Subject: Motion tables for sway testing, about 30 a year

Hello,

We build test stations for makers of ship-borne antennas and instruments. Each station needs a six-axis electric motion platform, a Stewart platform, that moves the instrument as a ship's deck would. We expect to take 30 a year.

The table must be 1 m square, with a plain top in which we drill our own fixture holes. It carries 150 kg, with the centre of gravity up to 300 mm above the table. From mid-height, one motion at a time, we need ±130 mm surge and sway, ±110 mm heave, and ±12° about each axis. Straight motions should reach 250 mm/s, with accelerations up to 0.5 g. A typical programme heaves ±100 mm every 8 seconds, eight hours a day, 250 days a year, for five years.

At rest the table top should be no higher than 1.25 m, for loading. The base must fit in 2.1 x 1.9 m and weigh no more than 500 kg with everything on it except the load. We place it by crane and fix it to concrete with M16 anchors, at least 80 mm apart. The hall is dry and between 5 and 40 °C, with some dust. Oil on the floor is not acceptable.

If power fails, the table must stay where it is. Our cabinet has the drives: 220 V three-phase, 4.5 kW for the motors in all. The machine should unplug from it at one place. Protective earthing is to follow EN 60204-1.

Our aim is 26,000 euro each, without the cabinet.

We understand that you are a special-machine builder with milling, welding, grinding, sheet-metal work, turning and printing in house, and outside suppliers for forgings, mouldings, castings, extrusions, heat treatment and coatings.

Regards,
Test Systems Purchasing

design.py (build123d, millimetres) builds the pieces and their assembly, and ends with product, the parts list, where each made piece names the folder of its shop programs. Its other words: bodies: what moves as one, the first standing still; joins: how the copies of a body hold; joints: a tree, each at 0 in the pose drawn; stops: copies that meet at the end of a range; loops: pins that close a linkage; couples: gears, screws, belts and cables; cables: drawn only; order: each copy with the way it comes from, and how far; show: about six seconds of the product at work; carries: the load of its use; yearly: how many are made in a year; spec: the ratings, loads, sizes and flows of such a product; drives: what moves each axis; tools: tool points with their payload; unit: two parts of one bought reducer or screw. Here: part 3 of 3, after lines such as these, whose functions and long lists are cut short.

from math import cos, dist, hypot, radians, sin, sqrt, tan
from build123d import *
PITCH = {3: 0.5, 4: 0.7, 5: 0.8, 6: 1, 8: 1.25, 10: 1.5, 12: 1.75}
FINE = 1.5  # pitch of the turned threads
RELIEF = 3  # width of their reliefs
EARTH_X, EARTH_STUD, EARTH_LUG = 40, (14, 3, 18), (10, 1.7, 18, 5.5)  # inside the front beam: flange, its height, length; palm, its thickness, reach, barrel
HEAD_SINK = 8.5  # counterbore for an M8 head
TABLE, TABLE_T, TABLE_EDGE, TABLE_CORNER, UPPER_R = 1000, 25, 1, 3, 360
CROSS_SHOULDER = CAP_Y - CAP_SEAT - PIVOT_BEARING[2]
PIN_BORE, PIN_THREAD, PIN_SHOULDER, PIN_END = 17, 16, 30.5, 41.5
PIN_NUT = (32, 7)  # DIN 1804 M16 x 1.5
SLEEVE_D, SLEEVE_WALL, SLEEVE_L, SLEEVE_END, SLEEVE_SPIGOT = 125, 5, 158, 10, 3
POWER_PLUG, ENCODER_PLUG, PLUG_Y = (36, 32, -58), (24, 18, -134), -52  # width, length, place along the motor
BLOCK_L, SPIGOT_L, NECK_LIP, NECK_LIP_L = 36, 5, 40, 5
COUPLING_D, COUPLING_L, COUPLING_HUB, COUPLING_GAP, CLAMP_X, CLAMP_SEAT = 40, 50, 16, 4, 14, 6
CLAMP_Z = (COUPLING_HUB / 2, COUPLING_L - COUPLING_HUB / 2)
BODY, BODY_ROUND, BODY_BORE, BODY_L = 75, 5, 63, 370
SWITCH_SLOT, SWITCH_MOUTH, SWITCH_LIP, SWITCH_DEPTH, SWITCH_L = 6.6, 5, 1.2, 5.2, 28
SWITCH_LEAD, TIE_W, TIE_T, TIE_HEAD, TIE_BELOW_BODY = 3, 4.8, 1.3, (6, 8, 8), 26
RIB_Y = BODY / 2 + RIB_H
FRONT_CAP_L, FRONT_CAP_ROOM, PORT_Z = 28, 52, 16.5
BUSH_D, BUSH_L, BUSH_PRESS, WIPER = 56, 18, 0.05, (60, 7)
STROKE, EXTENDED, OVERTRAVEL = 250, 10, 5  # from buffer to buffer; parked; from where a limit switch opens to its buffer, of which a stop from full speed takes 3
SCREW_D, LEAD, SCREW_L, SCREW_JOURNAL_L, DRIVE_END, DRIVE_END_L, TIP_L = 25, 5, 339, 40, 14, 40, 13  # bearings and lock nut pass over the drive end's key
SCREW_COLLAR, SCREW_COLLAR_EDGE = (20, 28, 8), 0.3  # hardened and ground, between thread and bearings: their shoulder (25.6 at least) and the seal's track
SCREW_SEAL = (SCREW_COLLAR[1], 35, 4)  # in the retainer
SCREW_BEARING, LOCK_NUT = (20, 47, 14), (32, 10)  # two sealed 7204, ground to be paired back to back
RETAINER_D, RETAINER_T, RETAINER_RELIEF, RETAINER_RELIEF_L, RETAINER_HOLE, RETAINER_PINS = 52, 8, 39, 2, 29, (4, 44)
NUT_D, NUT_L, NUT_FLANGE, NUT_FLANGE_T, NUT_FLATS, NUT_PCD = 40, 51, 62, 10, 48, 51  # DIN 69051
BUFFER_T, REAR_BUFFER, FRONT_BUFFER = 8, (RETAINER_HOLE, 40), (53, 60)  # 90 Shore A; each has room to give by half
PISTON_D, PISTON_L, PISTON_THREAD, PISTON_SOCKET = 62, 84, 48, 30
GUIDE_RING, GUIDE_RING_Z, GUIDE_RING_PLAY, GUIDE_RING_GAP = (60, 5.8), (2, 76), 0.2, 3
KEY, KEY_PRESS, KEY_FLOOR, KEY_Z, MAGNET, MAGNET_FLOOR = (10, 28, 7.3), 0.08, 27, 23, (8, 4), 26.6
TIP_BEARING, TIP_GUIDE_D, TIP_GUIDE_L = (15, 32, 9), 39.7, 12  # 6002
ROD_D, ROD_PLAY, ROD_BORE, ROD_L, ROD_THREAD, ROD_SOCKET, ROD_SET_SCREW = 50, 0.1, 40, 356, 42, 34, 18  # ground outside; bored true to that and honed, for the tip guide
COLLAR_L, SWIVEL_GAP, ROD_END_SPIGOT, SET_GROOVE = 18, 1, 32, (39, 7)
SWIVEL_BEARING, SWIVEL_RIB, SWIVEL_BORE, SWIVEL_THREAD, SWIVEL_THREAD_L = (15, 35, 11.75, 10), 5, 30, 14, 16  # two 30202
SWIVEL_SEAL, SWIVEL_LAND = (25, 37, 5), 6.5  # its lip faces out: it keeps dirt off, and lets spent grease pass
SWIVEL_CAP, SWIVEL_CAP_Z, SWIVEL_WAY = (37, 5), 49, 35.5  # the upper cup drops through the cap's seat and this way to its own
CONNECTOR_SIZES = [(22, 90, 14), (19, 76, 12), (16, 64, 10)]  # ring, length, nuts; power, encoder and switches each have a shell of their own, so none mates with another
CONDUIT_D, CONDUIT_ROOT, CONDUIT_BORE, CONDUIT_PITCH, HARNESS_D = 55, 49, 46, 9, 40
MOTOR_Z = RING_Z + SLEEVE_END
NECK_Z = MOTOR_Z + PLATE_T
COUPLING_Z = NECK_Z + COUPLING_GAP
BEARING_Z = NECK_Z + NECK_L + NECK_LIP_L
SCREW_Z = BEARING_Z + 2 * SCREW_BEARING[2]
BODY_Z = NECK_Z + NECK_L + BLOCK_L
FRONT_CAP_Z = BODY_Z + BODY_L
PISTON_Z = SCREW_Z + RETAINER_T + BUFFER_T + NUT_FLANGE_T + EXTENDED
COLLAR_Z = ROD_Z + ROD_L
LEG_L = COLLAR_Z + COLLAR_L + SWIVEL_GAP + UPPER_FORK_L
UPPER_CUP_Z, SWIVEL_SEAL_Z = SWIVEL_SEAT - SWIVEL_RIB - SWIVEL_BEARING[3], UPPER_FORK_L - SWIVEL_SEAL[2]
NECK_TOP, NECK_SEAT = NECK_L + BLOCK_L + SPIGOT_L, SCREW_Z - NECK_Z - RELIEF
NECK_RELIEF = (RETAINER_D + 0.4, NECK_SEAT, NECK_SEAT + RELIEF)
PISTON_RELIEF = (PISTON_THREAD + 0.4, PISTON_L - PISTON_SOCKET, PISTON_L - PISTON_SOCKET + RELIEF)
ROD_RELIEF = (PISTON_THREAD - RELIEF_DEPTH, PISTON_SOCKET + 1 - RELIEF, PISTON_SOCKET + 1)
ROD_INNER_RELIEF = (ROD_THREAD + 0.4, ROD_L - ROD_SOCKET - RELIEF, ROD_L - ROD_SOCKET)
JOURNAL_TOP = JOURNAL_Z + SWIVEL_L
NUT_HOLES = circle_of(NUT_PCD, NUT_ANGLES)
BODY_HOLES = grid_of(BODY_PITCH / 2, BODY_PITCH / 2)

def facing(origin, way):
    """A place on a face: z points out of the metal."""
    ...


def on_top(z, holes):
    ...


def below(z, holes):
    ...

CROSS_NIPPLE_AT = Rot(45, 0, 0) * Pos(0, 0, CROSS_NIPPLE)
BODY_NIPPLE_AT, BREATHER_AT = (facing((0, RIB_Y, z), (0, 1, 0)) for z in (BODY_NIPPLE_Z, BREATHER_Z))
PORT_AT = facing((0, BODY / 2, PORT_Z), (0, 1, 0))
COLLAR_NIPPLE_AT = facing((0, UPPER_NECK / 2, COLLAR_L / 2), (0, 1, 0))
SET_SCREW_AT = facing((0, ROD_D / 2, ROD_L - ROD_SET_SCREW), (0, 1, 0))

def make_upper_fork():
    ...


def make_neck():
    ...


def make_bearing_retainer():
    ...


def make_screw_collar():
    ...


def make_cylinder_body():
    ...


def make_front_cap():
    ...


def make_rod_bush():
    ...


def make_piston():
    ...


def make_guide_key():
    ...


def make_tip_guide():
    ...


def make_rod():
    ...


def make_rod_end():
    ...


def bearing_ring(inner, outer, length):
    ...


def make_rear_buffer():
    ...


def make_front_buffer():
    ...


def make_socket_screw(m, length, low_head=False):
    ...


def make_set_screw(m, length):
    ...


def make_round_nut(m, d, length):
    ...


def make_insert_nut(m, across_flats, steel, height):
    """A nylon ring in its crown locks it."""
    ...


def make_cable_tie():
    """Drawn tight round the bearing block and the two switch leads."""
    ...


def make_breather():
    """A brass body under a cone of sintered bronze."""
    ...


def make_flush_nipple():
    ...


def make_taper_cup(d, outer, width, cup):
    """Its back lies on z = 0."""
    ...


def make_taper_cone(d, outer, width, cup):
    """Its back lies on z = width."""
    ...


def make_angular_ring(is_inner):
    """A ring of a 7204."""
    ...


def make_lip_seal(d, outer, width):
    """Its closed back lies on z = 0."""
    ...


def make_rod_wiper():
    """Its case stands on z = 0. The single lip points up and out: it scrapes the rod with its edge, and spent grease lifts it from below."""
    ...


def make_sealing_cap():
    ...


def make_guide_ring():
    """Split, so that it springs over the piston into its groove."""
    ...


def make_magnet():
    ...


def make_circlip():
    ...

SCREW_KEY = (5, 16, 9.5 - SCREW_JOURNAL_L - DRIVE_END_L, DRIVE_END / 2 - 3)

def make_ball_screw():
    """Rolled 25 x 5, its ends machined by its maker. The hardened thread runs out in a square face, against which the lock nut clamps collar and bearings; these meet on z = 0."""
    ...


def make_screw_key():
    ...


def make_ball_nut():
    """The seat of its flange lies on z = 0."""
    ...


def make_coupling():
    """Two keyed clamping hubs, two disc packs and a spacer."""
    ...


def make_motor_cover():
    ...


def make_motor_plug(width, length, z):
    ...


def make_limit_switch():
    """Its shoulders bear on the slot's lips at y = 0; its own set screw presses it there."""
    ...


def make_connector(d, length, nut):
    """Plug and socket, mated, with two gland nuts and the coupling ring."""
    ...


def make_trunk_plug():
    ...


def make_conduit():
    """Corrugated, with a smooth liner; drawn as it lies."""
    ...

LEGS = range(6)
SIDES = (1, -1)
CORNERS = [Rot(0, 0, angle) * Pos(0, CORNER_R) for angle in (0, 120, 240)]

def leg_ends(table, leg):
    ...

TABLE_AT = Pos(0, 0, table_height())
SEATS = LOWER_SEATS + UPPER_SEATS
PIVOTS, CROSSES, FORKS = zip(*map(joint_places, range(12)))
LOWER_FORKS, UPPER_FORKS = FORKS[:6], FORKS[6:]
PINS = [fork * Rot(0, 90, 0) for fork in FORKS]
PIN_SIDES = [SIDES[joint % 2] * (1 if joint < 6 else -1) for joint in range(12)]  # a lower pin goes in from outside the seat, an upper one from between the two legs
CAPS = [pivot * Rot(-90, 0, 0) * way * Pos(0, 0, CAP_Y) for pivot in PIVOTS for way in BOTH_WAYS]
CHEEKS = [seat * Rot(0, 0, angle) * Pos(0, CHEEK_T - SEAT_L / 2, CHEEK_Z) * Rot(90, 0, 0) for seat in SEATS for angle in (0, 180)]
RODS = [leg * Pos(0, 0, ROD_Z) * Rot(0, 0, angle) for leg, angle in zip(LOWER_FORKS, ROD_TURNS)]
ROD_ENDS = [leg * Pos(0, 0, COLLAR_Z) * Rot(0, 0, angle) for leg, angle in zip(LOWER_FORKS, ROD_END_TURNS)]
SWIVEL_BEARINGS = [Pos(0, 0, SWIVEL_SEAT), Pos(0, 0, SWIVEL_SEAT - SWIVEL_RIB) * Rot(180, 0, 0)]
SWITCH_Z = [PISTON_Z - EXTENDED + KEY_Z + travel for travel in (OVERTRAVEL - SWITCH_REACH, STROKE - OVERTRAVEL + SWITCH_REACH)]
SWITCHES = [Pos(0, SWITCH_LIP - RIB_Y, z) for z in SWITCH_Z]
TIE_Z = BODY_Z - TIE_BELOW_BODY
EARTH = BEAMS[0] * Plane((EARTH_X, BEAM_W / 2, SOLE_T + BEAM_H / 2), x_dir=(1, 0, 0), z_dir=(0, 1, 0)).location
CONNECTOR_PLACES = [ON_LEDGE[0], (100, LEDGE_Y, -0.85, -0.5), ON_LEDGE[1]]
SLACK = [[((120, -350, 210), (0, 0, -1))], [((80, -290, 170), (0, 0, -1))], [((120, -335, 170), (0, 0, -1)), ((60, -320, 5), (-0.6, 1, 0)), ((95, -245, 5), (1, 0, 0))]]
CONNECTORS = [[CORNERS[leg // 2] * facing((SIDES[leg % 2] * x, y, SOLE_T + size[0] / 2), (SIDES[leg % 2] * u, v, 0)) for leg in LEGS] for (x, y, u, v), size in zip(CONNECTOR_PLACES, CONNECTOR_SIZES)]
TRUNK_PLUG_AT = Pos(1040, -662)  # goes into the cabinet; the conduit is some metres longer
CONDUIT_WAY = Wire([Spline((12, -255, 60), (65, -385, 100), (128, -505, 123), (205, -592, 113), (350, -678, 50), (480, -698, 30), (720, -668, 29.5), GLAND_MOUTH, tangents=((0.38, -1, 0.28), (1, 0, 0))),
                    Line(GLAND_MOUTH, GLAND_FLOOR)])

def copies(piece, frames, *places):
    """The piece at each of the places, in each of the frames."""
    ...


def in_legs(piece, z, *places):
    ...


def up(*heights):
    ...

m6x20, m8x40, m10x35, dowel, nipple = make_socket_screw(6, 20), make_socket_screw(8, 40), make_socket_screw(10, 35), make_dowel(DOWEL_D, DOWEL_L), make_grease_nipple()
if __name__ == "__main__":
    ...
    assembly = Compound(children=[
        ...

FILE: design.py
        *in_legs(make_motor_cover(), MOTOR_Z),  # Encoder cover
        *in_legs(make_motor_plug(*POWER_PLUG), MOTOR_Z),  # Power plug
        *in_legs(make_motor_plug(*ENCODER_PLUG), MOTOR_Z),  # Encoder plug
        *in_legs(make_coupling(), COUPLING_Z),  # Coupling
        *in_legs(make_socket_screw(4, 16), COUPLING_Z, *[facing((CLAMP_X, -CLAMP_SEAT, z), (0, -1, 0)) for z in CLAMP_Z]),  # Coupling screw
        *in_legs(make_neck(), NECK_Z),  # Neck
        *in_legs(make_angular_ring(False), BEARING_Z, *up(0, SCREW_BEARING[2])),  # Screw bearing outer ring
        *in_legs(make_angular_ring(True), BEARING_Z, *up(0, SCREW_BEARING[2])),  # Screw bearing inner ring
        *in_legs(make_round_nut(SCREW_BEARING[0], *LOCK_NUT), BEARING_Z - LOCK_NUT[1]),  # Lock nut
        *in_legs(make_bearing_retainer(), SCREW_Z),  # Bearing retainer
        *in_legs(make_lip_seal(*SCREW_SEAL), SCREW_Z + RETAINER_RELIEF_L),  # Screw seal
        *in_legs(make_screw_collar(), SCREW_Z),  # Screw collar
        *in_legs(make_rear_buffer(), SCREW_Z + RETAINER_T),  # Rear buffer
        *in_legs(make_ball_screw(), SCREW_Z),  # Ball screw
        *in_legs(make_screw_key(), SCREW_Z, Plane((-SCREW_KEY[3], 0, SCREW_KEY[2]), x_dir=(0, 0, 1), z_dir=(-1, 0, 0)).location),  # Screw key
        *in_legs(make_ball_nut(), PISTON_Z),  # Ball nut
        *in_legs(make_socket_screw(6, 20, low_head=True), PISTON_Z, *below(-NUT_FLANGE_T, NUT_HOLES)),  # Nut screw
        *in_legs(make_piston(), PISTON_Z),  # Piston
        *in_legs(make_guide_ring(), PISTON_Z, *up(*GUIDE_RING_Z)),  # Guide ring
        *in_legs(make_guide_key(), PISTON_Z, Plane((0, KEY_FLOOR, KEY_Z), x_dir=(0, 0, 1), z_dir=(0, 1, 0)).location),  # Guide key
        *in_legs(make_magnet(), PISTON_Z, facing((0, -MAGNET_FLOOR, KEY_Z), (0, -1, 0))),  # Magnet
        *in_legs(bearing_ring(TIP_BEARING[0], 20.4, TIP_BEARING[2]), SCREW_Z + SCREW_L),  # Tip bearing inner ring
        *in_legs(bearing_ring(21, *TIP_BEARING[1:]), SCREW_Z + SCREW_L),  # Tip bearing outer ring
        *in_legs(make_tip_guide(), SCREW_Z + SCREW_L),  # Tip guide
        *in_legs(make_circlip(), SCREW_Z + SCREW_L + TIP_BEARING[2]),  # Circlip
        *copies(make_rod(), RODS),  # Rod
        *in_legs(make_cylinder_body(), BODY_Z),  # Cylinder body
        *in_legs(make_socket_screw(8, 50), BODY_Z, *below(-BLOCK_L, BODY_HOLES)),  # Body screw
        *in_legs(nipple, BODY_Z, BODY_NIPPLE_AT),  # Body nipple
        *in_legs(make_breather(), BODY_Z, BREATHER_AT),  # Breather
        *in_legs(make_limit_switch(), 0, *SWITCHES),  # Limit switch
        *in_legs(make_set_screw(3, 5), 0, *[switch * facing((0, SWITCH_DEPTH - SWITCH_LIP - 5, SWITCH_L / 2 - 4), (0, -1, 0)) for switch in SWITCHES]),  # Switch screw
        *in_legs(make_cable_tie(), TIE_Z),  # Cable tie
        *in_legs(make_front_cap(), FRONT_CAP_Z),  # Front cap
        *in_legs(make_socket_screw(8, 35), FRONT_CAP_Z, *on_top(FRONT_CAP_L - HEAD_SINK, BODY_HOLES)),  # Front cap screw
        *in_legs(make_flush_nipple(), FRONT_CAP_Z, PORT_AT),  # Flush nipple
        *in_legs(make_rod_bush(), FRONT_CAP_Z - SPIGOT_L),  # Rod bush
        *in_legs(make_front_buffer(), FRONT_CAP_Z - SPIGOT_L - BUFFER_T),  # Front buffer
        *in_legs(make_rod_wiper(), FRONT_CAP_Z + FRONT_CAP_L - WIPER[1]),  # Rod wiper

        *copies(make_rod_end(), ROD_ENDS),  # Rod end
        *copies(make_set_screw(6, 5), RODS, SET_SCREW_AT * Pos(0, 0, (SET_GROOVE[0] - ROD_D) / 2 + 5)),  # Rod set screw
        *copies(nipple, ROD_ENDS, COLLAR_NIPPLE_AT),  # Swivel nipple
        *copies(make_taper_cup(*SWIVEL_BEARING), UPPER_FORKS, *SWIVEL_BEARINGS),  # Swivel cup
        *copies(make_taper_cone(*SWIVEL_BEARING), UPPER_FORKS, *SWIVEL_BEARINGS),  # Swivel cone
        *copies(make_insert_nut(SWIVEL_THREAD, 22, 9.5, 14), ROD_ENDS, Pos(0, 0, JOURNAL_TOP)),  # Swivel nut
        *copies(make_sealing_cap(), UPPER_FORKS, Pos(0, 0, SWIVEL_CAP_Z)),  # Swivel cap
        *copies(make_lip_seal(*SWIVEL_SEAL), UPPER_FORKS, Pos(0, 0, SWIVEL_SEAL_Z)),  # Swivel seal
        *copies(make_upper_fork(), UPPER_FORKS),  # Upper fork
        *copies(make_connector(*CONNECTOR_SIZES[0]), CONNECTORS[0][::2]),  # Left power connector
        *copies(make_connector(*CONNECTOR_SIZES[0]), CONNECTORS[0][1::2]),  # Right power connector
        *copies(make_connector(*CONNECTOR_SIZES[1]), CONNECTORS[1][::2]),  # Left encoder connector
        *copies(make_connector(*CONNECTOR_SIZES[1]), CONNECTORS[1][1::2]),  # Right encoder connector
        *copies(make_connector(*CONNECTOR_SIZES[2]), CONNECTORS[2][::2]),  # Left switch connector
        *copies(make_connector(*CONNECTOR_SIZES[2]), CONNECTORS[2][1::2]),  # Right switch connector
        make_conduit(),  # Conduit-1
        TRUNK_PLUG_AT * make_trunk_plug(),  # Trunk plug-1
    ])


# ---------------------------------------------------------------- the product
def names(piece, index=0, each=1):
    """The copies of a piece that belong to one leg, joint, cap or seat."""
    return [f"{piece}-{index * each + k + 1}" for k in range(each)]


def one(piece, index=0):
    return names(piece, index)[0]


def ones(index, *pieces):
    return [one(piece, index) for piece in pieces]


def point(frame, x=0, y=0, z=0):
    return [round(v, 4) for v in (frame * Pos(x, y, z)).position]


def way(frame, x=0, y=0, z=0):
    return [round(v, 6) for v in ((frame * Pos(x, y, z)).position - frame.position).normalized()]


def move(frame, x=0, y=0, z=0):
    return [round(v, 4) for v in (frame * Pos(x, y, z)).position - frame.position]


def made(name, material, finish, **more):
    return {name: {"folder": name.lower().replace(" ", "_"), "material": material, "finish": finish, **more}}


def thread(male, d, pitch, z0, z1):
    return {"male": male, "d": d, "pitch": pitch, "from": [0, 0, z0], "to": [0, 0, z1]}


def unit(bought, material, finish, grams, **more):
    return {"bought": bought, "material": material, "finish": finish, "grams": grams, **more}


def screw(size):
    return {"bought": f"ISO4762 {size}", "finish": BLACK}


MILD, C45, CRMO, ALUMINIUM = "mild steel S235", "steel C45", "alloy steel 42CrMo4", "aluminium 6061-T6"
DARK, YELLOW, BLACK, ANODISED = "#37353d paint", "#f7a800 paint", "blackened steel", "black anodised"
MOTOR = "AC servo motor 750 W 220 V, 80 flange, 2.39 N m, 3000 rpm, with 24 V holding brake and absolute encoder"
BALL_SCREW = f"ball screw and nut 25 x 5, thread {SCREW_L - SCREW_COLLAR[2]} long, 16.9 kN, with a grease groove round the nut"
SCREW_BEARINGS = "angular contact ball bearing 7204 2RS, 20 x 47 x 14, sealed and greased for life"
CONNECTOR_NAMES = [[f"{side} {use} connector" for use in ("power", "encoder", "switch")] for side in ("Left", "Right")]  # of a corner, seen from outside; their keys differ, so that its two legs can't be swapped
NIPPLE = unit("grease nipple M6, DIN 71412 A, straight", "brass", "brass", 3, threads=[thread(True, 6, 1, -5.5, 0)])
PIECES = {
    **made("Foot", MILD, DARK), **made("Sole", MILD, DARK), **made("Drip tray", MILD, DARK), **made("Pedestal", MILD, DARK), **made("Front beam", MILD, DARK), **made("Beam", MILD, DARK),
    **made("Pad", MILD, DARK), **made("Gusset", MILD, DARK), **made("Eye boss", MILD, DARK), **made("Nameplate", "aluminium 5052-H32", "#0f6f9c paint"),
    **made("Wedge", "cast iron", YELLOW), **made("Lower seat plate", MILD, YELLOW), **made("Lower cheek", MILD, YELLOW), **made("Lower web", MILD, YELLOW),
    **made("Upper seat plate", ALUMINIUM, YELLOW), **made("Upper cheek", ALUMINIUM, YELLOW), **made("Upper web", ALUMINIUM, YELLOW), **made("Table", ALUMINIUM, "aluminium"),
    **made("Bearing cap", C45, BLACK), **made("Cap shim", "stainless steel 304", "stainless steel"), **made("Cross", CRMO, BLACK),  # 42CrMo4 is bought hardened and tempered
    **made("Fork pin", CRMO, BLACK, threads=[thread(True, PIN_THREAD, FINE, side * (PIN_SHOULDER + RELIEF), side * PIN_END) for side in SIDES]),
    **made("Pin race", "bearing steel 100Cr6", "ground steel"), **made("Thrust washer", "phosphor bronze", "bronze"),
    **made("Lower fork", C45, BLACK), **made("Fork flange", C45, BLACK), **made("Upper fork", C45, BLACK),
    **made("Sleeve floor", MILD, BLACK), **made("Sleeve tube", MILD, BLACK), **made("Sleeve ring", MILD, BLACK), **made("Motor plate", ALUMINIUM, ANODISED),
    **made("Neck", ALUMINIUM, ANODISED, threads=[thread(False, RETAINER_D, FINE, NECK_RELIEF[2], NECK_TOP)]),
    **made("Bearing retainer", C45, BLACK, threads=[thread(True, RETAINER_D, FINE, 0, RETAINER_T)]),
    **made("Cylinder body", "aluminium 6063-T6", "aluminium"), **made("Front cap", ALUMINIUM, ANODISED), **made("Rod bush", "phosphor bronze", "bronze"),
    **made("Piston", ALUMINIUM, "aluminium", threads=[thread(False, PISTON_THREAD, FINE, PISTON_RELIEF[2], PISTON_L)]),
    **made("Guide key", "acetal (POM)", "white plastic"), **made("Tip guide", "acetal (POM)", "white plastic"),
    **made("Rod", C45, "chrome", threads=[thread(True, PISTON_THREAD, FINE, 0, ROD_RELIEF[1]), thread(False, ROD_THREAD, FINE, ROD_INNER_RELIEF[2], ROD_L)]),
    **made("Rod end", CRMO, BLACK, threads=[thread(True, ROD_THREAD, FINE, -ROD_END_SPIGOT, -RELIEF)]),
    **made("Rear buffer", "rubber NBR", "black rubber"), **made("Front buffer", "rubber NBR", "black rubber"), **made("Screw collar", "bearing steel 100Cr6", "ground steel"),
    "Lifting eye": unit("eye bolt DIN580 M12, 340 kg, steel C15E, zinc-plated", "forged steel C15E", "zinc steel", 163, threads=[thread(True, 12, 1.75, -20.5, 0)]),
    "Nameplate screw": {"bought": "ISO7045 M3x6"}, "Wedge dowel": {"bought": "ISO2338 8x30"}, "Seat dowel": {"bought": "ISO2338 8x30"}, "Seat washer": {"bought": "ISO7089 M10"},
    "Cheek dowel": {"bought": "ISO2338 8x30"}, "Crown dowel": {"bought": "ISO2338 5x12"}, "Crown screw": screw("M12x30"),
    "Wedge screw": screw("M12x30"), "Seat screw": screw("M10x35"), "Cheek screw": screw("M8x60"), "Web screw": screw("M8x40"), "Cap screw": screw("M6x20"),
    "Fork screw": screw("M6x20"), "Sleeve screw": screw("M5x20"), "Neck screw": screw("M5x16"), "Motor screw": screw("M6x20"), "Coupling screw": screw("M4x16"),
    "Nut screw": unit("low-head socket screw DIN 7984 M6x20, class 8.8", "steel", BLACK, 5.5, threads=[thread(True, 6, 1, -20, 0)]),
    "Body screw": screw("M8x50"), "Front cap screw": screw("M8x35"),
    "Switch screw": {"bought": "ISO4026 M3x5"}, "Rod set screw": {"bought": "ISO4026 M6x5", "finish": BLACK},
    "Swivel nut": unit("nylon-insert nut DIN 985 M14x1.5, 22 across flats, 14 high", "steel", "zinc steel", 24, threads=[thread(False, SWIVEL_THREAD, FINE, 0, 9.5)]),
    "Breather": unit("breather plug M8, brass, with sintered bronze filter 40 um", "brass", "brass", 4, threads=[thread(True, 8, PITCH[8], -5.5, 0)]),
    "Cross nipple": NIPPLE, "Body nipple": NIPPLE, "Swivel nipple": NIPPLE,
    "Flush nipple": unit("flush grease nipple M6, DIN 3405 D1", "zinc steel", "zinc steel", 2, threads=[thread(True, 6, 1, -5.5, 0)]),
    "Pivot cup": unit("taper roller bearing 32004, 20 x 42 x 15", "bearing steel 100Cr6", "ground steel", 32),
    "Pivot cone": unit("taper roller bearing 32004, 20 x 42 x 15", "bearing steel 100Cr6", "ground steel", 66),
    "Pivot seal": unit("rotary shaft seal 25 x 45 x 7, type A, nbr", "rubber", "black rubber", 15),
    "Swivel seal": unit("rotary shaft seal 25 x 37 x 5, without spring, nbr", "rubber", "black rubber", 6),
    "Screw seal": unit("rotary shaft seal 28 x 35 x 4, without spring, nbr", "rubber", "black rubber", 3),
    "Needle cup": unit("needle roller bearing with drawn cup, 20 x 26 x 16, 12.3 kN", "case-hardened sheet steel", "bright steel", 10),
    "Needles": unit("needle roller bearing with drawn cup, 20 x 26 x 16, 12.3 kN", "bearing steel 100Cr6", "bright steel", 9),
    "Pin nut": unit("slotted round nut DIN 1804 M16x1.5", "steel", "zinc steel", 30, threads=[thread(False, PIN_THREAD, FINE, 0, PIN_NUT[1])]),
    "Motor housing": unit(MOTOR, "aluminium", "#8c8c90 paint", 620), "Motor stator": unit(MOTOR, "electrical steel and copper", "copper", 1100),
    "Motor rotor": unit(MOTOR, "steel", "bright steel", 720), "Motor front bearing": unit(MOTOR, "bearing steel", "ground steel", 69),
    "Motor rear bearing": unit(MOTOR, "bearing steel", "ground steel", 30), "Motor brake": unit(MOTOR, "steel", "zinc steel", 520),
    "Encoder board": unit(MOTOR, "FR4", "green plastic", 12), "Encoder cover": unit(MOTOR, "PA6-GF30", "black plastic", 80),
    "Power plug": unit(MOTOR, "PA6-GF30", "black plastic", 20), "Encoder plug": unit(MOTOR, "PA6-GF30", "black plastic", 9),
    "Coupling": unit("double diaphragm coupling 40 x 50, keyed clamping hubs 19 and 14, 10 N m", "aluminium", "aluminium", 125,
                     threads=[{"male": False, "d": 4, "pitch": PITCH[4], "from": [CLAMP_X, 0.75, z], "to": [CLAMP_X, 14, z]} for z in CLAMP_Z]),
    "Screw bearing outer ring": unit(SCREW_BEARINGS, "bearing steel 100Cr6", "ground steel", 55),  # its two seals are left out
    "Screw bearing inner ring": unit(SCREW_BEARINGS, "bearing steel 100Cr6", "ground steel", 55),
    "Lock nut": unit("precision lock nut M20x1, 32 x 10", "steel", BLACK, 35, threads=[thread(False, SCREW_BEARING[0], 1, 0, LOCK_NUT[1])]),  # its locking screws, in its face, are left out
    "Ball screw": unit(BALL_SCREW, "bearing steel", "bright steel", 1400, threads=[thread(True, SCREW_BEARING[0], 1, -SCREW_JOURNAL_L, -2 * SCREW_BEARING[2])]),
    "Ball nut": unit(BALL_SCREW, "bearing steel", "grey steel", 368),  # balls and tracks are left out
    "Screw key": unit("parallel key DIN6885 A 5 x 5 x 16, steel C45", C45, "bright steel", 3),
    "Guide ring": unit("split piston guide ring for bore 63, 5.6 wide, PTFE-bronze", "PTFE", "#7a5a3a plastic", 5, flexible=True),
    "Magnet": {"bought": "MAGNET 8x4"}, "Tip bearing inner ring": {"bought": "BEARING 6002"}, "Tip bearing outer ring": {"bought": "BEARING 6002"},
    "Circlip": unit("shaft circlip DIN 471 15 x 1, groove 14.3 x 1.1", "spring steel", BLACK, 0.7, flexible=True),
    "Limit switch": unit("magnetic cylinder switch for T-slot, 24 V 100 mA, normally closed, 2.8 mT, with LED", "PA6", "black plastic", 5,
                         threads=[{"male": False, "d": 3, "pitch": PITCH[3], "from": [0, y, SWITCH_L / 2 - 4], "to": [0, 3.7, SWITCH_L / 2 - 4]} for y in [-SWITCH_LIP]]),
    # Wiper, swivel cap and shaft seals are steel cases under a skin of rubber, drawn as one solid
    "Rod wiper": unit("metal-cased rod wiper seal 50 x 60 x 7/10, single lip, nbr", "rubber", "black rubber", 14),
    "Swivel cup": unit("single-row taper roller bearing, 15 x 35 x 11.75, 15.1 kN", "bearing steel 100Cr6", "ground steel", 16),
    "Swivel cone": unit("single-row taper roller bearing, 15 x 35 x 11.75, 15.1 kN", "bearing steel 100Cr6", "ground steel", 34),
    "Swivel cap": unit("sealing end cap 37 x 5, nbr", "rubber", "black rubber", 7),
    "Cable tie": unit("cable tie 4.8 x 370, nylon, 220 N", "PA66", "black plastic", 2, flexible=True),
    "Earth stud": unit("earthing weld stud M6 x 18 with wide flange 14 x 3, steel 4.8, tin plated", MILD, "tin", 6.5, threads=[thread(True, 6, 1, EARTH_STUD[1] + 1, EARTH_STUD[2])]),
    "Earth lug": unit("bare ring terminal 6 mm2, M6", "copper, tinned", "tin", 2), "Earth washer": {"bought": "ISO7089 M6"}, "Earth nut": {"bought": "ISO7040 M6"},
    "Earth spring washer": unit("spring lock washer M6, DIN 127 B, 6.1 x 11.8 x 1.6", "zinc steel", "zinc steel", 0.9),
    "Left power connector": unit("in-line circular connector, size 17, 6 poles and earth, key position A, IP67, 630 V 14 A, plug and socket", "PA6", "#4f82e0 plastic", 36),
    "Right power connector": unit("in-line circular connector, size 17, 6 poles and earth, key position B, IP67, 630 V 14 A, plug and socket", "PA6", "#4f82e0 plastic", 36),
    "Left encoder connector": unit("in-line circular connector, size 13, 7 poles, key position A, IP67, 125 V 5 A, plug and socket", "PA6", "#4f82e0 plastic", 22),
    "Right encoder connector": unit("in-line circular connector, size 13, 7 poles, key position B, IP67, 125 V 5 A, plug and socket", "PA6", "#4f82e0 plastic", 22),
    "Left switch connector": unit("in-line circular connector, size 11, 4 poles, key position A, IP67, 125 V 3 A, plug and socket", "PA6", "#4f82e0 plastic", 13),
    "Right switch connector": unit("in-line circular connector, size 11, 4 poles, key position B, IP67, 125 V 3 A, plug and socket", "PA6", "#4f82e0 plastic", 13),
    "Conduit": unit("corrugated cable conduit, nominal size 48, heavy wall", "PA6", "#8d8a86 plastic", 600),
    "Trunk plug": unit("modular heavy-duty plug, size 24B, keyed, 500 V 16 A", "aluminium", "grey paint", 700),
}
MOTOR_CASE = ("Motor housing", "Motor stator", "Motor front bearing", "Motor rear bearing", "Motor brake", "Encoder board", "Encoder cover", "Power plug", "Encoder plug")
LEVELS = 3 * ["Lower"] + 3 * ["Upper"]


def cap_copies(joint):
    return names("Bearing cap", joint, 2) + names("Cap shim", joint, 2) + names("Cap screw", joint, 8) + names("Pivot cup", joint, 2) + names("Pivot seal", joint, 2)


def cross_copies(joint):
    return ones(joint, "Cross", "Cross nipple") + names("Pivot cone", joint, 2) + names("Needle cup", joint, 2) + names("Needles", joint, 2)


def pin_copies(joint):
    return ones(joint, "Fork pin", "Pin race") + names("Pin nut", joint, 2) + names("Thrust washer", joint, 2)


def seat_copies(seat):
    own = names(f"{LEVELS[seat]} seat plate", seat % 3) + names(f"{LEVELS[seat]} cheek", seat % 3, 2) + names(f"{LEVELS[seat]} web", seat % 3)
    return own + names("Seat dowel", seat, 2) + names("Cheek dowel", seat, 2) + names("Seat screw", seat, 4) + names("Cheek screw", seat, 4) + names("Web screw", seat, 4)


def leg_bodies(leg):
    n = leg + 1
    several = lambda **counts: [copy for piece, each in counts.items() for copy in names(piece.replace("_", " "), leg, each)]
    return {
        f"lower cross {n}": cross_copies(leg),
        # The tip guide rides free on the screw's end, and the rod's bore drags it to a stand: it is counted with the cylinder
        f"cylinder {n}": pin_copies(leg) + ones(leg, "Lower fork", "Crown screw", "Crown dowel", "Fork flange", "Sleeve floor", "Sleeve tube", "Sleeve ring", "Motor plate", *MOTOR_CASE,
                                                "Neck", "Bearing retainer", "Screw seal", "Rear buffer", "Cylinder body", "Body nipple", "Breather",
                                                "Front cap", "Flush nipple", "Rod bush", "Front buffer", "Rod wiper", "Cable tie", "Tip bearing outer ring", "Tip guide")
        + several(Fork_screw=6, Sleeve_screw=6, Neck_screw=6, Motor_screw=4, Screw_bearing_outer_ring=2, Body_screw=4, Limit_switch=2, Switch_screw=2, Front_cap_screw=4),
        f"screw {n}": ones(leg, "Motor rotor", "Coupling", "Screw key", "Ball screw", "Screw collar", "Lock nut", "Tip bearing inner ring", "Circlip") + several(Coupling_screw=2, Screw_bearing_inner_ring=2),
        f"rod {n}": ones(leg, "Ball nut", "Piston", "Guide key", "Magnet", "Rod", "Rod end", "Rod set screw", "Swivel nipple", "Swivel nut") + several(Nut_screw=6, Guide_ring=2, Swivel_cone=2),
        f"upper fork {n}": ones(leg, "Upper fork", "Swivel cap", "Swivel seal") + several(Swivel_cup=2) + pin_copies(leg + 6),
        f"upper cross {n}": cross_copies(leg + 6),
    }


def hinge(name, on, moves, frame, **more):
    return {"name": name, "type": "hinge", "on": on, "moves": moves, "at": point(frame), "axis": way(frame, z=1), **more}


def leg_joints(leg):
    """The lower pin swings 30 to either side of square, the upper pin 45 and 49; as drawn they stand 9 and 5 off it."""
    n, axis = leg + 1, LOWER_FORKS[leg]
    return [
        hinge(f"lower pivot {n}", "base", f"lower cross {n}", CROSSES[leg], range=[-30, 30]),
        hinge(f"lower pin {n}", f"lower cross {n}", f"cylinder {n}", PINS[leg], range=[-39, 21]),
        {**hinge(f"leg {n}", f"cylinder {n}", f"rod {n}", axis * Pos(0, 0, FRONT_CAP_Z), range=[-EXTENDED, STROKE - EXTENDED]), "type": "slide"},
        hinge(f"screw {n}", f"cylinder {n}", f"screw {n}", axis * Pos(0, 0, SCREW_Z)),
        hinge(f"swivel {n}", f"rod {n}", f"upper fork {n}", axis * Pos(0, 0, COLLAR_Z + COLLAR_L)),
        hinge(f"upper pin {n}", f"upper fork {n}", f"upper cross {n}", PINS[leg + 6], range=[-50, 44]),
    ]


def join_all(how, *pairs):
    return [[a, b, how] for a, b in pairs]


def base_joins():
    beams, joins = ["Front beam-1", "Beam-1", "Beam-2"], join_all("weld", ("Earth stud-1", "Front beam-1")) + join_all("snap", ("Conduit-1", "Trunk plug-1"))
    for k, corner in enumerate(LEVELS[:3]):
        foot, pedestal = ones(k, "Foot", "Pedestal")
        # MAG welds: butts between the flat plates, fillets elsewhere
        joins += join_all("weld", (pedestal, foot), (one("Pad", k), pedestal), (one("Eye boss", k), foot), (beams[k], one("Sole", k)), ("Drip tray-1", foot), ("Drip tray-1", one("Sole", k)),
                          *[(gusset, other) for gusset in names("Gusset", k, 2) for other in (foot, pedestal)],
                          *[pair for j in range(3) if j != k for pair in ((one("Sole", j), foot), (beams[j], pedestal))])
        joins += join_all("press", *[(dowel, one("Pad", k)) for dowel in names("Wedge dowel", k, 2)], *[(dowel, one("Wedge", k)) for dowel in names("Seat dowel", k, 2)],
                          *[(dowel, "Table-1") for dowel in names("Seat dowel", k + 3, 2)])
    joins += join_all("press", *zip(names("Cheek dowel", 0, 12), names("Lower cheek", 0, 6) + names("Upper cheek", 0, 6)))
    for leg in LEGS:  # the connectors hang on their cables
        sole = one("Sole", (leg // 2 + 1 + leg % 2) % 3)
        joins += join_all("rests", *zip(ones(leg // 2, *CONNECTOR_NAMES[leg % 2]), (sole, one("Foot", leg // 2), sole)))
    return joins


def joint_joins(joint):
    """The thrust washers on its ends keep the race captive in the cross."""
    caps = names("Bearing cap", joint, 2)
    return join_all("press", *zip(names("Pivot cup", joint, 2), caps), *zip(names("Pivot seal", joint, 2), caps), *[(cup, one("Cross", joint)) for cup in names("Needle cup", joint, 2)],
                    *[(washer, one("Pin race", joint)) for washer in names("Thrust washer", joint, 2)])


def leg_joins(leg):
    pairs = lambda *pieces: [ones(leg, *pair) for pair in pieces]
    return (join_all("weld", *pairs(("Sleeve floor", "Sleeve tube"), ("Sleeve ring", "Sleeve tube")))
            + join_all("press", *pairs(("Screw key", "Ball screw"), ("Screw collar", "Ball screw"), ("Tip bearing inner ring", "Ball screw"), ("Guide key", "Piston"), ("Rod bush", "Front cap"), ("Rod wiper", "Front cap"), ("Swivel cap", "Upper fork"),
                                       ("Swivel seal", "Upper fork"), ("Screw seal", "Bearing retainer"), ("Crown dowel", "Fork flange")),
                       *[(ring, one(seat, leg)) for piece, seat in (("Swivel cup", "Upper fork"), ("Screw bearing inner ring", "Ball screw")) for ring in names(piece, leg, 2)])
            + join_all("glue", *pairs(("Rear buffer", "Bearing retainer"), ("Front buffer", "Front cap"), ("Magnet", "Piston")))
            + join_all("clamp", *pairs(("Coupling", "Motor rotor"), ("Coupling", "Ball screw")))
            + join_all("snap", *pairs(("Circlip", "Ball screw"), ("Tip bearing outer ring", "Tip guide")), *[(ring, one("Piston", leg)) for ring in names("Guide ring", leg, 2)])
            + join_all("tie", *pairs(("Cable tie", "Neck"))))


def put(what, frame=None, x=0, y=0, z=0):
    """A step of the order: what comes from (x, y, z) of that frame."""
    step = {"put": [what] if isinstance(what, str) else what}
    return step | ({"from": way(frame, x, y, z), "travel": round(hypot(x, y, z), 1)} if frame else {})


def put_by(what, frame, *moves):
    return {"put": [what] if isinstance(what, str) else what, "path": [move(frame, *step) for step in moves]}


def group(name, *steps):
    return {"group": name, "steps": list(steps)}


FLOOR = Pos(0, 0, 0)


def base_order():
    """The earth stud is welded on before the base is painted, and a cap keeps its flange and thread bare."""
    every = lambda piece, count=3: names(piece, 0, count)
    steps = [put("Foot-1")] + [put(copy, FLOOR, z=50) for copy in ("Sole-2", "Sole-3", "Foot-2", "Foot-3", "Sole-1", "Drip tray-1")]
    steps += [put(what, FLOOR, z=150) for what in (every("Pedestal"), ["Front beam-1", *every("Beam", 2)], every("Gusset", 6), every("Eye boss"), every("Pad"))]
    steps += [put("Earth stud-1", EARTH, z=30)]
    steps += [put(what, FLOOR, z=150) for what in (every("Lifting eye"), "Nameplate-1", every("Nameplate screw", 4), every("Wedge dowel", 6), every("Wedge"), every("Wedge screw", 18))]
    return steps + [put(copy, EARTH, z=30) for copy in ones(0, "Earth lug", "Earth washer", "Earth spring washer", "Earth nut")]


def seat_order(seat):
    """The cheeks stand loose in their slots while the web goes in; the web's screws draw them against the rebates' shoulders, and their own screws are tightened last."""
    frame, level, k = SEATS[seat], LEVELS[seat], seat % 3
    sides = (2 * seat, 2 * seat + 1)
    steps = [put(what, frame, z=120) for what in (names("Seat dowel", seat, 2), one(f"{level} seat plate", k), *([names("Seat washer", seat, 4)] if seat < 3 else []), names("Seat screw", seat, 4))]
    for side in sides:
        steps += [group(f"cheek {side + 1}", put(one(f"{level} cheek", side % 6)), put(one("Cheek dowel", side), frame, z=-30)), put(f"@cheek {side + 1}", frame, z=120)]
    steps += [put(what, frame, z=120) for what in (one(f"{level} web", k), names("Cheek screw", seat, 4))]
    return steps + [put(names("Web screw", side, 2), CHEEKS[side], z=60) for side in sides]


def cross_order(joint):
    """The cross goes in through a cheek's bore, with its needles, race and washers; each cap brings its bearing and seal, and slides on and off by hand."""
    needles = [put(ones(2 * joint + k, "Needle cup", "Needles"), PINS[joint], z=side * 30) for k, side in enumerate(SIDES)]
    washers = [put(washer, PINS[joint], z=side * 10) for washer, side in zip(names("Thrust washer", joint, 2), SIDES)]
    steps = [group(f"cross {joint + 1}", put(one("Cross", joint)), *needles, put(one("Pin race", joint), PINS[joint], z=45), *washers), put(f"@cross {joint + 1}", PIVOTS[joint], y=220)]
    steps += [put(names("Cap shim", joint, 2), CAPS[2 * joint + 1], z=50)]
    for k in (2 * joint, 2 * joint + 1):
        steps += [group(f"cap {k + 1}", put(one("Bearing cap", k)), put(ones(k, "Pivot cup", "Pivot cone"), CAPS[k], z=-40), put(one("Pivot seal", k), CAPS[k], z=-20)),
                  put(f"@cap {k + 1}", CAPS[k], z=50), put(names("Cap screw", k, 4), CAPS[k], z=40)]
    return steps + [put(one("Cross nipple", joint), CROSSES[joint] * CROSS_NIPPLE_AT, z=100)]


def pin_order(joint):
    """The pin slides in by hand until its first nut, which is locked on it beforehand, meets the ear; the two nuts are then tightened to 35 N m."""
    fork, side = FORKS[joint], PIN_SIDES[joint]
    first, second = names("Pin nut", joint, 2)[::side]
    way_in = put(f"@pin {joint + 1}", fork, x=side * 120)
    if joint >= 6:  # from outside, between the two legs and under the cheek
        way_in = {"put": [f"@pin {joint + 1}"], "path": [move(fork, x=side * 80), move(PIVOTS[joint], z=60), move(PIVOTS[joint], y=300)]}
    return [group(f"pin {joint + 1}", put(one("Fork pin", joint)), put(first, fork, x=side * 20)), way_in,
            put_by(second, fork, (-side * 9.5, 0, 0))]


def leg_order(leg):
    """Rod and rod end are tightened to 80 N m by hook spanners, the rod against the flats of the ball nut. The screw is turned to bring its key in line with the coupling's, and that with the motor's."""
    n, axis, fork = leg + 1, LOWER_FORKS[leg], UPPER_FORKS[leg]
    own = lambda piece, each=1: names(piece, leg, each)
    bearings = [put(ones(2 * leg + k, "Screw bearing outer ring", "Screw bearing inner ring"), axis, z=50) for k in (0, 1)]
    return group(
        f"leg {n}",
        put(own("Ball screw") + own("Ball nut")), put(own("Screw key"), axis, x=-20),
        group(f"piston {n}", put(own("Piston")), *[put(ring, axis, z=-side * 20) for ring, side in zip(own("Guide ring", 2), SIDES)], put(own("Guide key"), axis, y=20), put(own("Magnet"), axis, y=-20)),
        put(f"@piston {n}", axis, z=330), put(own("Nut screw", 6), axis, z=-130),
        group(f"tip guide {n}", put(own("Tip guide")), put(own("Tip bearing outer ring") + own("Tip bearing inner ring"), axis, z=-20)),
        put(f"@tip guide {n}", axis, z=30), put(own("Circlip"), axis, z=20), put(own("Rod"), axis, z=280),
        group(f"neck {n}", put(own("Neck")), *bearings, group(f"retainer {n}", put(own("Bearing retainer")), put(own("Screw seal"), axis, z=-20), put(own("Screw collar"), axis, z=-20)),
              put(f"@retainer {n}", axis, z=20), put(own("Rear buffer"), axis, z=20)),
        put(f"@neck {n}", axis, z=-110), put(own("Lock nut"), axis, z=-100),
        group(f"coupling {n}", put(own("Coupling")), put(own("Coupling screw", 2), axis, y=-30)), put(f"@coupling {n}", axis, z=-70),
        put(own("Cylinder body"), axis, z=460), *[put_by(copy, axis, (0, 0, -50.5), (x, y, 0)) for copy, (x, y) in zip(own("Body screw", 4), BODY_HOLES)], put(ones(leg, "Body nipple", "Breather"), axis, y=20),
        *[put(switch, axis, z=360) for switch in own("Limit switch", 2)], put(own("Switch screw", 2), axis, y=-20), {"put": own("Cable tie"), "in_place": "wound"},
        group(f"front cap {n}", put(own("Front cap")), put(own("Rod bush"), axis, z=-30), put(own("Rod wiper"), axis, z=20), put(own("Front buffer"), axis, z=-20), put(own("Flush nipple"), axis, y=20)),
        put(f"@front cap {n}", axis, z=100), put(own("Front cap screw", 4), axis, z=90),
        put(own("Motor plate"), axis, z=-20), put(own("Neck screw", 6), axis, z=-40),
        put(ones(leg, *MOTOR_CASE, "Motor rotor"), axis, z=-50), put(own("Motor screw", 4), axis, z=-170),
        group(f"sleeve {n}", put(own("Sleeve tube")), put(own("Sleeve ring"), axis, z=20), put(own("Sleeve floor"), axis, z=-20)),
        put(f"@sleeve {n}", axis, z=-170), put(own("Sleeve screw", 6), axis, z=40),
        put(own("Fork flange"), axis, z=-20), put(own("Crown dowel"), axis, z=-20), put(own("Fork screw", 6), axis, z=-60), put(own("Lower fork"), axis, z=-20), put(own("Crown screw"), axis, z=-130),
        group(f"swivel {n}", put(own("Upper fork")), put(ones(2 * leg, "Swivel cup", "Swivel cone"), fork, z=30), put(ones(2 * leg + 1, "Swivel cup", "Swivel cone"), fork, z=-110),
              put(own("Swivel seal"), fork, z=20), put(own("Rod end"), fork, z=60), put(own("Swivel nut"), fork, z=-100), put(own("Swivel cap"), fork, z=-80), put(own("Swivel nipple"), ROD_ENDS[leg], y=20)),
        put(f"@swivel {n}", axis, z=50), put(own("Rod set screw"), RODS[leg], y=20),
    )


def whole_order():
    """The legs are propped, and the table hangs on a hoist, until the upper pins are in. All screws, the rod in its piston, the retainers and the pin nuts get threadlocker."""
    steps = base_order() + [step for seat in range(3) for step in seat_order(seat)] + [step for leg in LEGS for step in cross_order(leg)]
    for leg in LEGS:
        steps += [leg_order(leg), put(f"@leg {leg + 1}", LOWER_FORKS[leg], z=150), *pin_order(leg)]
    steps += [group("table", put("Table-1"), *[step for seat in range(3, 6) for step in seat_order(seat)]), put("@table", FLOOR, z=150)]
    steps += [step for leg in LEGS for step in cross_order(leg + 6) + pin_order(leg + 6)]
    return steps + [*[put([copy for pieces in CONNECTOR_NAMES for copy in ones(k, *pieces)], corner, y=-250, z=150) for k, corner in enumerate(CORNERS)], put("Conduit-1", FLOOR, z=100), put("Trunk plug-1", FLOOR, x=50)]


def cable(d, *through, finish="black rubber"):
    return {"d": d, "finish": finish, "through": [[body, point(frame, *at), way(frame, *heading)] for body, frame, at, heading in through]}


def leg_cables(leg):
    body, axis, side, corner = f"cylinder {leg + 1}", LOWER_FORKS[leg], SIDES[leg % 2], CORNERS[leg // 2]

    def into(k):
        """Stays slack through the leg's whole swing, and turns into connector k."""
        x, y, u, v = CONNECTOR_PLACES[k]
        loop = [*SLACK[k], ((x - 32 * u, y - 32 * v, 55), (0, 0, -1))]
        return [("base", corner, *[(side * across, *rest) for across, *rest in station]) for station in loop] + [("base", CONNECTORS[k][leg], (0, 0, 0), (0, 0, 1))]

    cables = [cable(8, (body, axis, (0, PLUG_Y, MOTOR_Z + POWER_PLUG[2]), (0, -1, 0)), *into(0)),
              cable(6, (body, axis, (0, PLUG_Y, MOTOR_Z + ENCODER_PLUG[2]), (0, -1, 0)), *into(1))]
    for k, z in enumerate(SWITCH_Z):  # the lower lead stays in the slot, the upper runs beside it; the tie takes the pull of both
        x, y, over_rib = k * SWITCH_LEAD, -(BODY + SWITCH_LEAD) / 2, -RIB_Y - SWITCH_LEAD
        lead = [(0, y, z - SWITCH_L / 2), *k * [(x, over_rib, z - 2 * SWITCH_L), (x, over_rib, BODY_Z)], (x, y, TIE_Z)]
        cables.append(cable(SWITCH_LEAD, *[(body, axis, at, (0, 0, -1)) for at in lead], (body, axis, (x, -SLEEVE_D / 2 - 10, NECK_Z + 40), (0, -1, -1)), *into(2)))
    for k, d in enumerate((8, 6, 5)):
        (x, y, u, v), length = CONNECTOR_PLACES[k], CONNECTOR_SIZES[k][1]
        turned = ("base", corner, (side * max(x + (length + 32) * u - 40, 10), y + (length + 32) * v - 22, 14), (-side * (u > 0), -0.6, 0))
        cables.append(cable(d, ("base", CONNECTORS[k][leg], (0, 0, length), (0, 0, 1)), turned, ("base", corner, (side * (4, 4, 8)[k], -490, (18, 8, 13)[k]), (0, -1, 0))))
    return cables


def floor_cables():
    """Three bundles meet in the drip tray and leave in one conduit over the front beam."""
    bundles = [cable(24, ("base", corner, (0, -490, 15), (0, -1, 0)), ("base", FLOOR, at, heading), ("base", FLOOR, end, (0.35, -1, 0.1)))
               for corner, at, heading, end in zip(CORNERS, ((-62, 110, 15), (-150, -50, 15), (90, -5, 15)), ((0.1, -1, 0), (1, 0, 0), (-1, 0.1, 0)), ((-44, -105, 45), (-55, -110, 22), (-32, -102, 22)))]
    trunk = [((-44, -105, 30), (0.35, -1, 0.1)), *[(tuple(CONDUIT_WAY @ (k / 8)), tuple(CONDUIT_WAY % (k / 8))) for k in range(9)]]
    earth = cable(5, ("base", EARTH, (EARTH_LUG[2], 0, EARTH_STUD[1] + EARTH_LUG[3] / 2), (1, 0, 0)), ("base", FLOOR, (100, -380, 5), (-0.1, 1, 0)), ("base", FLOOR, (20, -185, 5), (-0.6, 1, 0)),
                  ("base", FLOOR, (-40, -110, 8), (-0.6, 1, 0.1)), finish="green plastic")  # under the conduit
    return bundles + [earth, cable(HARNESS_D, *[("base", FLOOR, at, heading) for at, heading in trunk], finish="#8d8a86 plastic")]


def pose(seconds, x=0, y=0, z=0, roll=0, pitch=0, yaw=0):
    """The six strokes that give the table this place, measured from where it is drawn."""
    table = TABLE_AT * Pos(x, y, z) * Rot(roll, pitch, yaw)
    return {"move": {f"leg {leg + 1}": round(dist(*map(tuple, leg_ends(table, leg))) - LEG_L, 1) for leg in LEGS}, "seconds": seconds}


# The table's travel from mid-stroke, one motion at a time: it takes strokes of 4 to 224 from parked, and the limit switches open at -5 and 235.
# Whatever the six legs do, their buffers stop them before a joint runs out of swing.
MID_HEAVE, HEAVE, SHIFT, TILT = 135, 130, 150, 15
RATED_TORQUE, PEAK_TORQUE, RATED_RPM, SCREW_EFFICIENCY, PAYLOAD = 2.39, 7.16, 3000, 0.9, 150
THRUST_PER_NM = radians(360) * SCREW_EFFICIENCY * 1000 / LEAD

product = {
    "name": "Six-axis electric Stewart platform, 150 kg",
    "yearly": 30,
    "pieces": PIECES,
    "bodies": {"base": ["Foot-1"], **{name: members for leg in LEGS for name, members in leg_bodies(leg).items()},
               "table": ["Table-1", *[copy for seat in range(3, 6) for copy in seat_copies(seat)], *[copy for joint in range(6, 12) for copy in cap_copies(joint)]]},
    "joins": base_joins() + [join for joint in range(12) for join in joint_joins(joint)] + [join for leg in LEGS for join in leg_joins(leg)],
    "joints": [joint for leg in LEGS for joint in leg_joints(leg)] + [hinge("upper pivot 1", "upper cross 1", "table", CROSSES[6], range=[-58, 48])],
    # The other five upper crosses close their loops in both of their bearings, and swing as far as the first
    "loops": [{"between": [f"upper cross {leg + 1}", "table"], "at": point(CROSSES[leg + 6], z=side * CROSS_SHOULDER), "axis": way(CROSSES[leg + 6], z=1)} for leg in LEGS[1:] for side in SIDES],
    "stops": [{"joint": f"leg {leg + 1}", "at": at, "between": ones(leg, *pair)} for leg in LEGS
              for at, pair in ((-EXTENDED, ("Ball nut", "Rear buffer")), (STROKE - EXTENDED, ("Piston", "Front buffer")))],
    "couples": [{"follows": f"screw {leg + 1}", "drive": f"leg {leg + 1}", "ratio": -360 / LEAD, "between": ones(leg, "Ball screw", "Ball nut"), "unit": True} for leg in LEGS],
    "drives": [{"joint": f"leg {leg + 1}", "by": ones(leg, "Motor stator", "Motor rotor"), "rated": round(RATED_TORQUE * THRUST_PER_NM, -2), "peak": round(PEAK_TORQUE * THRUST_PER_NM, -2),
                "speed": RATED_RPM / 60 * LEAD, "brake": True} for leg in LEGS],
    "tools": [{"on": "Table-1", "at": point(TABLE_AT, z=TABLE_T), "payload_kg": PAYLOAD}],
    "carries": [{"on": ["Table-1"], "newtons": 10 * PAYLOAD}],
    # Supply, all from the cabinet through the trunk plug, the conduit and one bundle to each corner:
    #   motors: six servo drives, 220 V three-phase, 3 A rated and 9 A peak, each behind a 10 A breaker; power cable, 4 x 1.0 mm2 with earth, through the leg's first connector
    #   brakes: 24 V 0.45 A each from the drive's brake output, on a 4 A fuse; two more cores of the power cable
    #   encoders: 5 V 0.2 A each from the drive's encoder input; screened encoder cable, through the second connector
    #   limit switches: 24 V 10 mA each to the drive's two limit inputs; two leads, joined in the third connector
    #   earth: each motor by its power cable, and its leg through the bare seats of the motor plate; the base by 6 mm2 to a stud of its own; a residual-current breaker in the cabinet
    #   stop button: on the cabinet; its safety relay takes the torque off all six drives and lets the brakes close
    # Each plug and connector has its own cord grip.
    "cables": [cable for leg in LEGS for cable in leg_cables(leg)] + floor_cables(),
    "order": whole_order(),
    "show": [pose(1.1, z=MID_HEAVE, roll=TILT), pose(0.9, z=MID_HEAVE, pitch=TILT), pose(0.9, z=MID_HEAVE, yaw=TILT), pose(0.8, x=SHIFT, z=MID_HEAVE),
             pose(0.8, y=-SHIFT, z=MID_HEAVE), pose(1, z=MID_HEAVE + HEAVE), pose(1.4)],
    "spec": {"grams": 453000, "volts": 220, "watts": 6 * 750},
}
